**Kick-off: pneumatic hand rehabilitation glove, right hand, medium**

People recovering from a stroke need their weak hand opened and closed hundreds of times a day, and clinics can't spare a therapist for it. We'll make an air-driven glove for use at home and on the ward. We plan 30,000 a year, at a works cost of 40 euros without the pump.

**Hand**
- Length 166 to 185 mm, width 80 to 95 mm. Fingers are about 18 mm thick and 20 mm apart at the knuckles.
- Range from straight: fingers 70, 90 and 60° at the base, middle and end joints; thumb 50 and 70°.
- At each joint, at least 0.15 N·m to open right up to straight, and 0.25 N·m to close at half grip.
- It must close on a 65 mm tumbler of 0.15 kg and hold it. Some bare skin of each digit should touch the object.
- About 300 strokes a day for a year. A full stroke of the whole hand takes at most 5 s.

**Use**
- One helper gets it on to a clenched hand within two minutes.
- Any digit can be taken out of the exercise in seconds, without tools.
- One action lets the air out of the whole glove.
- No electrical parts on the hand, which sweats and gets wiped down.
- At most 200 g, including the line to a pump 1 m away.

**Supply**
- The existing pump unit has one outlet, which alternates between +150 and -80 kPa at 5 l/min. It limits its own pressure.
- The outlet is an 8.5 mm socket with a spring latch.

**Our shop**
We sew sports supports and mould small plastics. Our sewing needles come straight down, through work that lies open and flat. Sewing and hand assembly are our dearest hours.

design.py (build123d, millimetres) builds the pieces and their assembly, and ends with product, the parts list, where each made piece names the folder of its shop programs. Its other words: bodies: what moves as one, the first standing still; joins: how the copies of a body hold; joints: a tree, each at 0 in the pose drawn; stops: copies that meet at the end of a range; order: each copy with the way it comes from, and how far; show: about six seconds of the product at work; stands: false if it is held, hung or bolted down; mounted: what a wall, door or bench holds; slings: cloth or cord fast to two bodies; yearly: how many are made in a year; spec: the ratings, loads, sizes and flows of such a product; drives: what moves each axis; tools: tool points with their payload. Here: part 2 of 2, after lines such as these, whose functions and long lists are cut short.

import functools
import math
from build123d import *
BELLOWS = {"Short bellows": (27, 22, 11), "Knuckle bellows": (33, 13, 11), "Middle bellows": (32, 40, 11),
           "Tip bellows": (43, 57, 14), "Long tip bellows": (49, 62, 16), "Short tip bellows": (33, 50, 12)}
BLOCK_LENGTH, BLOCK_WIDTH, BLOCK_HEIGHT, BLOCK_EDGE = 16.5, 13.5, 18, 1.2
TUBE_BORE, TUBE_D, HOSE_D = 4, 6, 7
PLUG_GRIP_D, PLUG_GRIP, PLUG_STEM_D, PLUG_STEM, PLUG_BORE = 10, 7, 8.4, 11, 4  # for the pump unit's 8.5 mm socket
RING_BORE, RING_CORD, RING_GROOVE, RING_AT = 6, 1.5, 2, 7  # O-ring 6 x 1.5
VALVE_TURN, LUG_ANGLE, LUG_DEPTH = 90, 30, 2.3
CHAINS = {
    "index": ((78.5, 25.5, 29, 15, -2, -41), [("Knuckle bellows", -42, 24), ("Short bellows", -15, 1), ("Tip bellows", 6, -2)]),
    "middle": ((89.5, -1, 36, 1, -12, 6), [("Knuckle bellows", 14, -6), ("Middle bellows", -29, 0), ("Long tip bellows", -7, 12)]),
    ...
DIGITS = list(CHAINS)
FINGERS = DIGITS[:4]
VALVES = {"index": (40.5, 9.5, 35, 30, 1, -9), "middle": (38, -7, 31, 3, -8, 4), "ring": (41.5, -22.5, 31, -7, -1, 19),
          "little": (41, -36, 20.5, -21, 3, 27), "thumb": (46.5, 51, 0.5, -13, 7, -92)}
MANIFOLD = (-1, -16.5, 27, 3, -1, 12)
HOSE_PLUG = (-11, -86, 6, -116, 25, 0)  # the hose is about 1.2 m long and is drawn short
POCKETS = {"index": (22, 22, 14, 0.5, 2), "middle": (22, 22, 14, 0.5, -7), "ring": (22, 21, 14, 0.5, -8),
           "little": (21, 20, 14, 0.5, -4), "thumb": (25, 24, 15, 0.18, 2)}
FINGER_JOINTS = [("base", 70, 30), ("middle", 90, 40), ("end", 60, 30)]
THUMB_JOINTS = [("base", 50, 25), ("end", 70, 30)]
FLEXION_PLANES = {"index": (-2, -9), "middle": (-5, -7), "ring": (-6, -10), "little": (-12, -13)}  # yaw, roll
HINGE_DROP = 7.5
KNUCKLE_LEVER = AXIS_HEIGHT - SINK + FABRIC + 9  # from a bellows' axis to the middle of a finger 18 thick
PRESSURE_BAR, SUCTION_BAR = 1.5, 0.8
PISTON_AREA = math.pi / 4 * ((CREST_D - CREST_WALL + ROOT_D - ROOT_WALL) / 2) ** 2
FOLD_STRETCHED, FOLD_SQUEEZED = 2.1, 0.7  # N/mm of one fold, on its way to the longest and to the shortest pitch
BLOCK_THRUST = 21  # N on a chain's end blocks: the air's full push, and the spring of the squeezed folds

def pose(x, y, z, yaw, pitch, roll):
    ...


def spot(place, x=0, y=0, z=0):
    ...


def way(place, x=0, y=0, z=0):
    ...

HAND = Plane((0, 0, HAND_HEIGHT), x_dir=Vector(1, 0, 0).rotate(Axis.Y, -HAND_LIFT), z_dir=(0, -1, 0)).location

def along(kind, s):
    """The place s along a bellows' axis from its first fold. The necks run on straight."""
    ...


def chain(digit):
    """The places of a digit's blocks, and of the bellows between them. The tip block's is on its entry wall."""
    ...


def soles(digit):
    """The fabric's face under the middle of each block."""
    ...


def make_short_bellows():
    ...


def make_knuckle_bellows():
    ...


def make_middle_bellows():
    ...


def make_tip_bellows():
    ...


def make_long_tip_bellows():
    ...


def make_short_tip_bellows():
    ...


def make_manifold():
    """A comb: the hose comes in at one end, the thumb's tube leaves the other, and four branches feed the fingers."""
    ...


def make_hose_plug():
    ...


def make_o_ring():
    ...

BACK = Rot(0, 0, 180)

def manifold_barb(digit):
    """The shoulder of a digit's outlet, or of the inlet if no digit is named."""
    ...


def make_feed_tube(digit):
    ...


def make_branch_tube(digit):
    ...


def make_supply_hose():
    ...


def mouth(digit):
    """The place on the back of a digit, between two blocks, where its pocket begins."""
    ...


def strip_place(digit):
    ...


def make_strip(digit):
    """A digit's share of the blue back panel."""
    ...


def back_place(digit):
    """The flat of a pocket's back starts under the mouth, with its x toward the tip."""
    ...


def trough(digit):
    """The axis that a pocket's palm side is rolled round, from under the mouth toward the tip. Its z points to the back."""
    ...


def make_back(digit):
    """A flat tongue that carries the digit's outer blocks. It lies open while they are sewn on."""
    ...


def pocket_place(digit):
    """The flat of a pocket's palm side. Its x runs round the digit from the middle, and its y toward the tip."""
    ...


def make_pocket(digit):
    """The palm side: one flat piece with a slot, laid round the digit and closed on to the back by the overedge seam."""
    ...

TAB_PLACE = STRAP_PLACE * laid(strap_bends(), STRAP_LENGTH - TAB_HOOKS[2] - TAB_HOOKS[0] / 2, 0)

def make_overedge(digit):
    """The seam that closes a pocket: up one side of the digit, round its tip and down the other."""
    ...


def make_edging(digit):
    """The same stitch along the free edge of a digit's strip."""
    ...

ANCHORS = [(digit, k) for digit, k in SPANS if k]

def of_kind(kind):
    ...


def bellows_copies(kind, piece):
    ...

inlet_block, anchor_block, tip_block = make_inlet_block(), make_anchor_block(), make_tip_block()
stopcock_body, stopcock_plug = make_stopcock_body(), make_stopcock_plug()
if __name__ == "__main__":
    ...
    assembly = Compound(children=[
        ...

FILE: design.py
        HAND * back_place("little") * make_back("little"),  # Little back-1
        HAND * pocket_place("little") * make_pocket("little"),  # Little pocket-1
        HAND * make_overedge("little"),  # Little overedge-1
        HAND * strip_place("little") * make_edging("little"),  # Little edging-1
        HAND * strip_place("thumb") * make_strip("thumb"),  # Thumb strip-1
        HAND * back_place("thumb") * make_back("thumb"),  # Thumb back-1
        HAND * pocket_place("thumb") * make_pocket("thumb"),  # Thumb pocket-1
        HAND * make_overedge("thumb"),  # Thumb overedge-1
        HAND * strip_place("thumb") * make_edging("thumb"),  # Thumb edging-1
        *[HAND * chain(digit)[0][0] * inlet_block for digit in DIGITS],  # Inlet block
        *[HAND * chain(digit)[0][k] * anchor_block for digit, k in ANCHORS],  # Anchor block
        *[HAND * chain(digit)[0][-1] * tip_block for digit in DIGITS],  # Tip block
        *bellows_copies("Short bellows", make_short_bellows()),  # Short bellows
        *bellows_copies("Knuckle bellows", make_knuckle_bellows()),  # Knuckle bellows
        *bellows_copies("Middle bellows", make_middle_bellows()),  # Middle bellows
        *bellows_copies("Tip bellows", make_tip_bellows()),  # Tip bellows
        *bellows_copies("Long tip bellows", make_long_tip_bellows()),  # Long tip bellows
        *bellows_copies("Short tip bellows", make_short_tip_bellows()),  # Short tip bellows
        *[HAND * pose(*VALVES[digit]) * stopcock_body for digit in DIGITS],  # Stopcock body
        *[HAND * pose(*VALVES[digit]) * stopcock_plug for digit in DIGITS],  # Stopcock plug
        HAND * pose(*MANIFOLD) * make_manifold(),  # Manifold-1
        HAND * make_feed_tube("index"),  # Index feed tube-1
        HAND * make_branch_tube("index"),  # Index branch tube-1
        HAND * make_feed_tube("middle"),  # Middle feed tube-1
        HAND * make_branch_tube("middle"),  # Middle branch tube-1
        HAND * make_feed_tube("ring"),  # Ring feed tube-1
        HAND * make_branch_tube("ring"),  # Ring branch tube-1
        HAND * make_feed_tube("little"),  # Little feed tube-1
        HAND * make_branch_tube("little"),  # Little branch tube-1
        HAND * make_feed_tube("thumb"),  # Thumb feed tube-1
        HAND * make_branch_tube("thumb"),  # Thumb branch tube-1
        HAND * make_supply_hose(),  # Supply hose-1
        HAND * pose(*HOSE_PLUG) * make_hose_plug(),  # Hose plug-1
        HAND * pose(*HOSE_PLUG) * Pos(PLUG_GRIP + RING_AT, 0, 0) * Rot(0, 90, 0) * make_o_ring(),  # O-ring-1
    ])


# ---------------------------------------------------------------- product
def point(place, x=0, y=0, z=0):
    return [round(v, 3) for v in spot(HAND * place, x, y, z)]


def heading(place, x=0, y=0, z=0):
    return [round(v, 5) for v in way(HAND * place, x, y, z).normalized()]


def own(digit, piece):
    return f"{digit.capitalize()} {piece}-1"


def nth(piece, digit):
    return f"{piece}-{DIGITS.index(digit) + 1}"


def block(digit, k):
    if (digit, k) in ANCHORS:
        return f"Anchor block-{ANCHORS.index((digit, k)) + 1}"
    return nth("Tip block" if k else "Inlet block", digit)


def bellows(digit, k):
    kind = CHAINS[digit][1][k][0]
    return f"{kind}-{of_kind(kind).index((digit, k)) + 1}"


def made(name, material, finish, **more):
    return {name: {"folder": name.lower().replace(" ", "_"), "material": material, "finish": finish, **more}}


def bought(name, what, material, finish, **more):
    return {name: {"bought": what, "material": material, "finish": finish, **more}}


def put(copy, place, x=0, y=0, z=0, travel=30):
    return {"put": [copy], "from": heading(place, x, y, z), "travel": travel}


def net_torque(kind, bar, fold_rate, turn):
    """N m that the air has left at a knuckle, once the folds are a turn from the length they were blown at."""
    spring = fold_rate / BELLOWS[kind][2] * KNUCKLE_LEVER * math.radians(turn)
    return round((bar / 10 * PISTON_AREA - spring) * KNUCKLE_LEVER / 1000, 2)


def thrust(copy, wall):
    """The air's full push on the block at one end of a chain."""
    return {"on": copy, "newtons": BLOCK_THRUST, "way": heading(wall, 1), "at": point(wall)}


def stitch(copy):
    return {"put": [copy], "in_place": "threaded"}


BLUE, BLACK, NAVY, HERE = "#1f56c8 fabric", "#1b1b1d fabric", "#173a94 fabric", Location()
YARN, STOPCOCK = "polyester sewing thread", "three-way plastic stopcock for 4 mm air line, venting its outlet when shut, 3 bar and vacuum, turning at 50 N mm"
pieces = {
    **made("Wrap", "fabric", BLACK), **made("Flap", "fabric", BLACK), **made("Strap", "fabric", BLUE), **made("Strap sleeve", "fabric", BLUE),
    **bought("Wrap binding", "elastic binding tape, cut to length", "fabric", BLACK),
    **bought("Flap binding", "elastic binding tape, cut to length", "fabric", BLACK),
    **bought("Flap hooks", "hook tape 25 mm, cut to a half round", "fabric", BLACK), **bought("Tab hooks", "hook tape 15 mm, 28 long", "fabric", BLACK),
    **bought("Cuff seam", YARN, "fabric", BLACK), **bought("Panel seam", YARN, "fabric", BLACK), **bought("Flap seam", YARN, "fabric", BLACK),
    **bought("Strap seam", YARN, "fabric", NAVY), **bought("Sleeve seam", YARN, "fabric", NAVY), **bought("Tab seam", YARN, "fabric", NAVY),
    **made("Inlet block", "PA6", "black plastic"), **made("Anchor block", "PA6", "black plastic"), **made("Tip block", "PA6", "black plastic"),
    **made("Manifold", "PP", "black plastic"), **made("Hose plug", "PP", "black plastic"),
    **bought("Stopcock body", STOPCOCK, "PP", "white plastic"), **bought("Stopcock plug", STOPCOCK, "acetal (POM)", "white plastic"),
    **bought("Supply hose", f"polyurethane tube {TUBE_BORE} x {HOSE_D}, 85 Shore A, cut to length", "TPU", "black rubber", tube=HOSE_D),
    "O-ring": {"bought": "ORING 6x1.5"},
}
for kind in BELLOWS:
    pieces |= made(kind, "PVC", "black plastic", flexible=True)

bodies = {"hand": []}
# The hooks of flap and tab grip the wrap's looped face and peel off to free the hand. They are drawn shut, with no join or joint
joins = [[f"{a}-1", f"{b}-1", "sew"] for a, b in (
    ("Wrap binding", "Wrap"), ("Cuff seam", "Wrap binding"), ("Panel seam", "Wrap"),
    ("Flap", "Wrap"), ("Flap binding", "Flap"), ("Flap hooks", "Flap"), ("Flap seam", "Flap"),
    ("Strap", "Flap"), ("Strap seam", "Strap"), ("Strap sleeve", "Strap"), ("Sleeve seam", "Strap sleeve"),
    ("Tab hooks", "Strap"), ("Tab seam", "Strap"))]
joins += [["Supply hose-1", "Manifold-1", "press"], ["Supply hose-1", "Hose plug-1", "press"]]
joints, drives, slings, stops, tools, flows, panel, sewing, closing, mounting, plumbing = ([] for _ in range(11))

for digit in DIGITS:
    blocks, lengths = chain(digit)
    count, tube_d = len(lengths), HOSE_D if digit == "thumb" else TUBE_D
    strip, back, pocket, overedge, edging = (own(digit, p) for p in ("strip", "back", "pocket", "overedge", "edging"))
    feed, branch = own(digit, "feed tube"), own(digit, "branch tube")
    barrel, plug, valve = nth("Stopcock body", digit), nth("Stopcock plug", digit), pose(*VALVES[digit])
    for copy in (overedge, edging):
        pieces |= bought(copy[:-2], YARN, "fabric", NAVY)
    for copy in (strip, back, pocket):
        pieces |= made(copy[:-2], "fabric", BLUE)
    for copy in (feed, branch):
        pieces |= bought(copy[:-2], f"polyurethane tube {TUBE_BORE} x {tube_d}, 85 Shore A, cut to length", "TPU", "black rubber", tube=tube_d)

    bones = ["hand", *(f"{digit} {k + 1}" for k in range(count))]
    plane = soles(digit)[1] if digit == "thumb" else pose(0, 0, 0, FLEXION_PLANES[digit][0], 0, FLEXION_PLANES[digit][1])
    for k, (name, full, speed) in enumerate(THUMB_JOINTS if digit == "thumb" else FINGER_JOINTS):
        name, kind, motor = f"{digit} {name}", CHAINS[digit][1][k][0], bellows(digit, k)
        middle = lengths[k] * along(kind, BELLOWS[kind][0] / 2)
        down = way(middle, 1).cross(way(plane, y=-1)).normalized()
        before, after = (way(plane.inverse() * sole, 1) for sole in soles(digit)[k:k + 2])
        drawn = round(math.degrees(math.atan2(before.Z, before.X) - math.atan2(after.Z, after.X)))
        bodies[bones[k + 1]] = [block(digit, k + 1), motor]
        joints.append({"name": name, "type": "hinge", "on": bones[k], "moves": bones[k + 1], "at": point(Pos(middle.position + down * HINGE_DROP)),
                       "axis": heading(plane, y=1), "range": [-drawn, full - drawn], "flexes": motor})
        # Rated is what suction has left with the digit straight, and peak is what pressure has left in the fist, before the bellows arches
        drives.append({"joint": name, "by": [block(digit, k), motor], "speed": speed,
                       "rated": net_torque(kind, SUCTION_BAR, FOLD_SQUEEZED, drawn), "peak": net_torque(kind, PRESSURE_BAR, FOLD_STRETCHED, full - drawn)})
        # Polyurethane cement fills each neck's seat, over its parting line and whatever play the two mouldings leave
        joins += [[motor, block(digit, j), "glue"] for j in (k, k + 1)]
        mounting.append(put(motor, Pos(middle.position), *-down))
    bodies[bones[1]] += [strip, edging]
    # A finger's pocket hangs from its strip, and folds between the blocks on the two outer bones
    bodies[bones[-1 if digit == "thumb" else 1]] += [back, pocket, overedge]
    slings += [[strip, *bones[:2]], *([copy, *bones[-2:]] for copy in (back, pocket, overedge))]
    joins += [[a, b, "sew"] for a, b in ((strip, "Wrap-1"), (edging, strip), (back, strip), (pocket, back), (overedge, back), (overedge, pocket))]
    joins += [[block(digit, 0), "Wrap-1", "sew"], [block(digit, 1), strip, "sew"]]
    joins += [[block(digit, k), back, "sew"] for k in range(2, count + 1)]
    tools.append({"on": block(digit, count), "at": point(soles(digit)[-1], z=-POCKETS[digit][2]), "payload_kg": 0.15})  # an estimate

    # Air: manifold, feed tube, stopcock, branch tube, inlet block, then bellows and anchor blocks to the shut tip
    cock = f"{digit} stopcock"
    bodies[f"{digit} plug"] = [plug]
    joints.append({"name": cock, "type": "hinge", "on": "hand", "moves": f"{digit} plug", "at": point(valve), "axis": heading(valve, z=1),
                   "range": [0, VALVE_TURN], "holds_by": [plug, barrel]})
    stops += [{"joint": cock, "at": at, "between": [plug, barrel]} for at in (0, VALVE_TURN)]
    joins += [[feed, "Manifold-1", "press"], [feed, barrel, "press"], [branch, barrel, "press"], [branch, block(digit, 0), "press"]]
    flows.append({"of": "air", "bar": PRESSURE_BAR, "in": point(pose(*HOSE_PLUG), PLUG_GRIP + PLUG_STEM - 2), "out": point(blocks[-1], -2),
                  "open": {cock: 0}, "shut": {cock: VALVE_TURN}, "bore": 2})

    panel += [put(strip, strip_place(digit), 1, travel=60), put(back, mouth(digit), 1)]
    sewing += [put(block(digit, k), sole, z=1) for k, sole in enumerate(soles(digit))]
    closing += [put(pocket, trough(digit), z=-1, travel=15), stitch(overedge), stitch(edging)]
    plumbing += [put(branch, blocks[0], -1, travel=10), {**put(barrel, valve, -1, travel=10), "put": [barrel, plug]}, put(feed, valve, -1, travel=10)]

# All blocks are sewn on by machine, through one layer, while the backs lie open. Only then do the overedge seams close the pockets.
# Each bellows has its necks cemented, goes into one block, and is squeezed short and sprung into the other.
order = [{"put": ["Wrap-1"]}, {"put": ["Wrap binding-1"], "in_place": "wound"}, stitch("Cuff seam-1"), *panel, stitch("Panel seam-1"), *sewing, *closing,
         {"group": "flap", "steps": [{"put": ["Flap-1"]}, put("Flap hooks-1", HERE, z=1), stitch("Flap seam-1"),
                                     put("Flap binding-1", HERE, y=-1, z=-2)]}, put("@flap", HERE, y=-1, z=-2),
         {"group": "strap", "steps": [{"put": ["Strap-1"]}, put("Tab hooks-1", TAB_PLACE, z=-1, travel=5), stitch("Tab seam-1"),
                                      {"put": ["Strap sleeve-1"], "in_place": "wound"}, stitch("Sleeve seam-1")]},
         {"put": ["@strap"], "in_place": "wound"}, stitch("Strap seam-1"), *mounting, *plumbing,
         put("Manifold-1", pose(*MANIFOLD), -1), put("Supply hose-1", manifold_barb(None), 1),
         {"group": "hose plug", "steps": [{"put": ["Hose plug-1"]}, put("O-ring-1", pose(*HOSE_PLUG), 1)]}, put("@hose plug", pose(*HOSE_PLUG), 1)]


def curled(**shares):
    """Joint angles with each named digit through a share of its range, from straight."""
    return {joint["name"]: round(joint["range"][0] + shares[digit] * (joint["range"][1] - joint["range"][0]))
            for joint in joints for digit in shares if "flexes" in joint and joint["name"].startswith(digit)}


def shut(*digits):
    return {f"{digit} stopcock": VALVE_TURN * (digit in digits) for digit in DIGITS}


# Suction opens the hand. With the thumb shut off, pressure curls the fingers. With three fingers shut off, thumb and index finger pinch.
STRAIGHT = curled(**dict.fromkeys(DIGITS, 0))
show = [{"move": STRAIGHT, "seconds": 1.3}, {"move": shut("thumb"), "seconds": 0.4},
        {"move": curled(**dict.fromkeys(FINGERS, 0.75)), "seconds": 1.8}, {"move": STRAIGHT, "seconds": 1.8},
        {"move": shut("middle", "ring", "little"), "seconds": 0.4}, {"move": curled(thumb=0.75, index=0.44), "seconds": 1.8}]

# The pump unit is a cabinet of its own and is left out. It gives the one supply, air at +150 to -80 kPa and 5 l/min, through the hose plug,
# and limits its pressure. The glove has no wire, board or sensor. Pulling the plug vents every digit whose stopcock is open. The others are open to the room.
product = {
    "name": "Pneumatic hand rehabilitation glove",
    "yearly": 30000,
    "pieces": pieces, "bodies": bodies, "joins": joins, "joints": joints, "stops": stops, "slings": slings,
    "drives": drives, "tools": tools, "order": order, "show": show,
    "stands": False, "mounted": ["Wrap-1"],  # the wearer's wrist holds it, not a wall or bench
    "spec": {"grams": 137,
             "loads": [{"in": bellows("index", 0), "bar": PRESSURE_BAR}, {"joint": "index stopcock", "newton_metres": 0.4},
                       thrust(block("index", 0), chain("index")[0][0] * Pos(BLOCK_LENGTH / 2, 0, 0) * BACK), thrust(block("index", 3), chain("index")[0][-1])],
             "flows": flows},
}
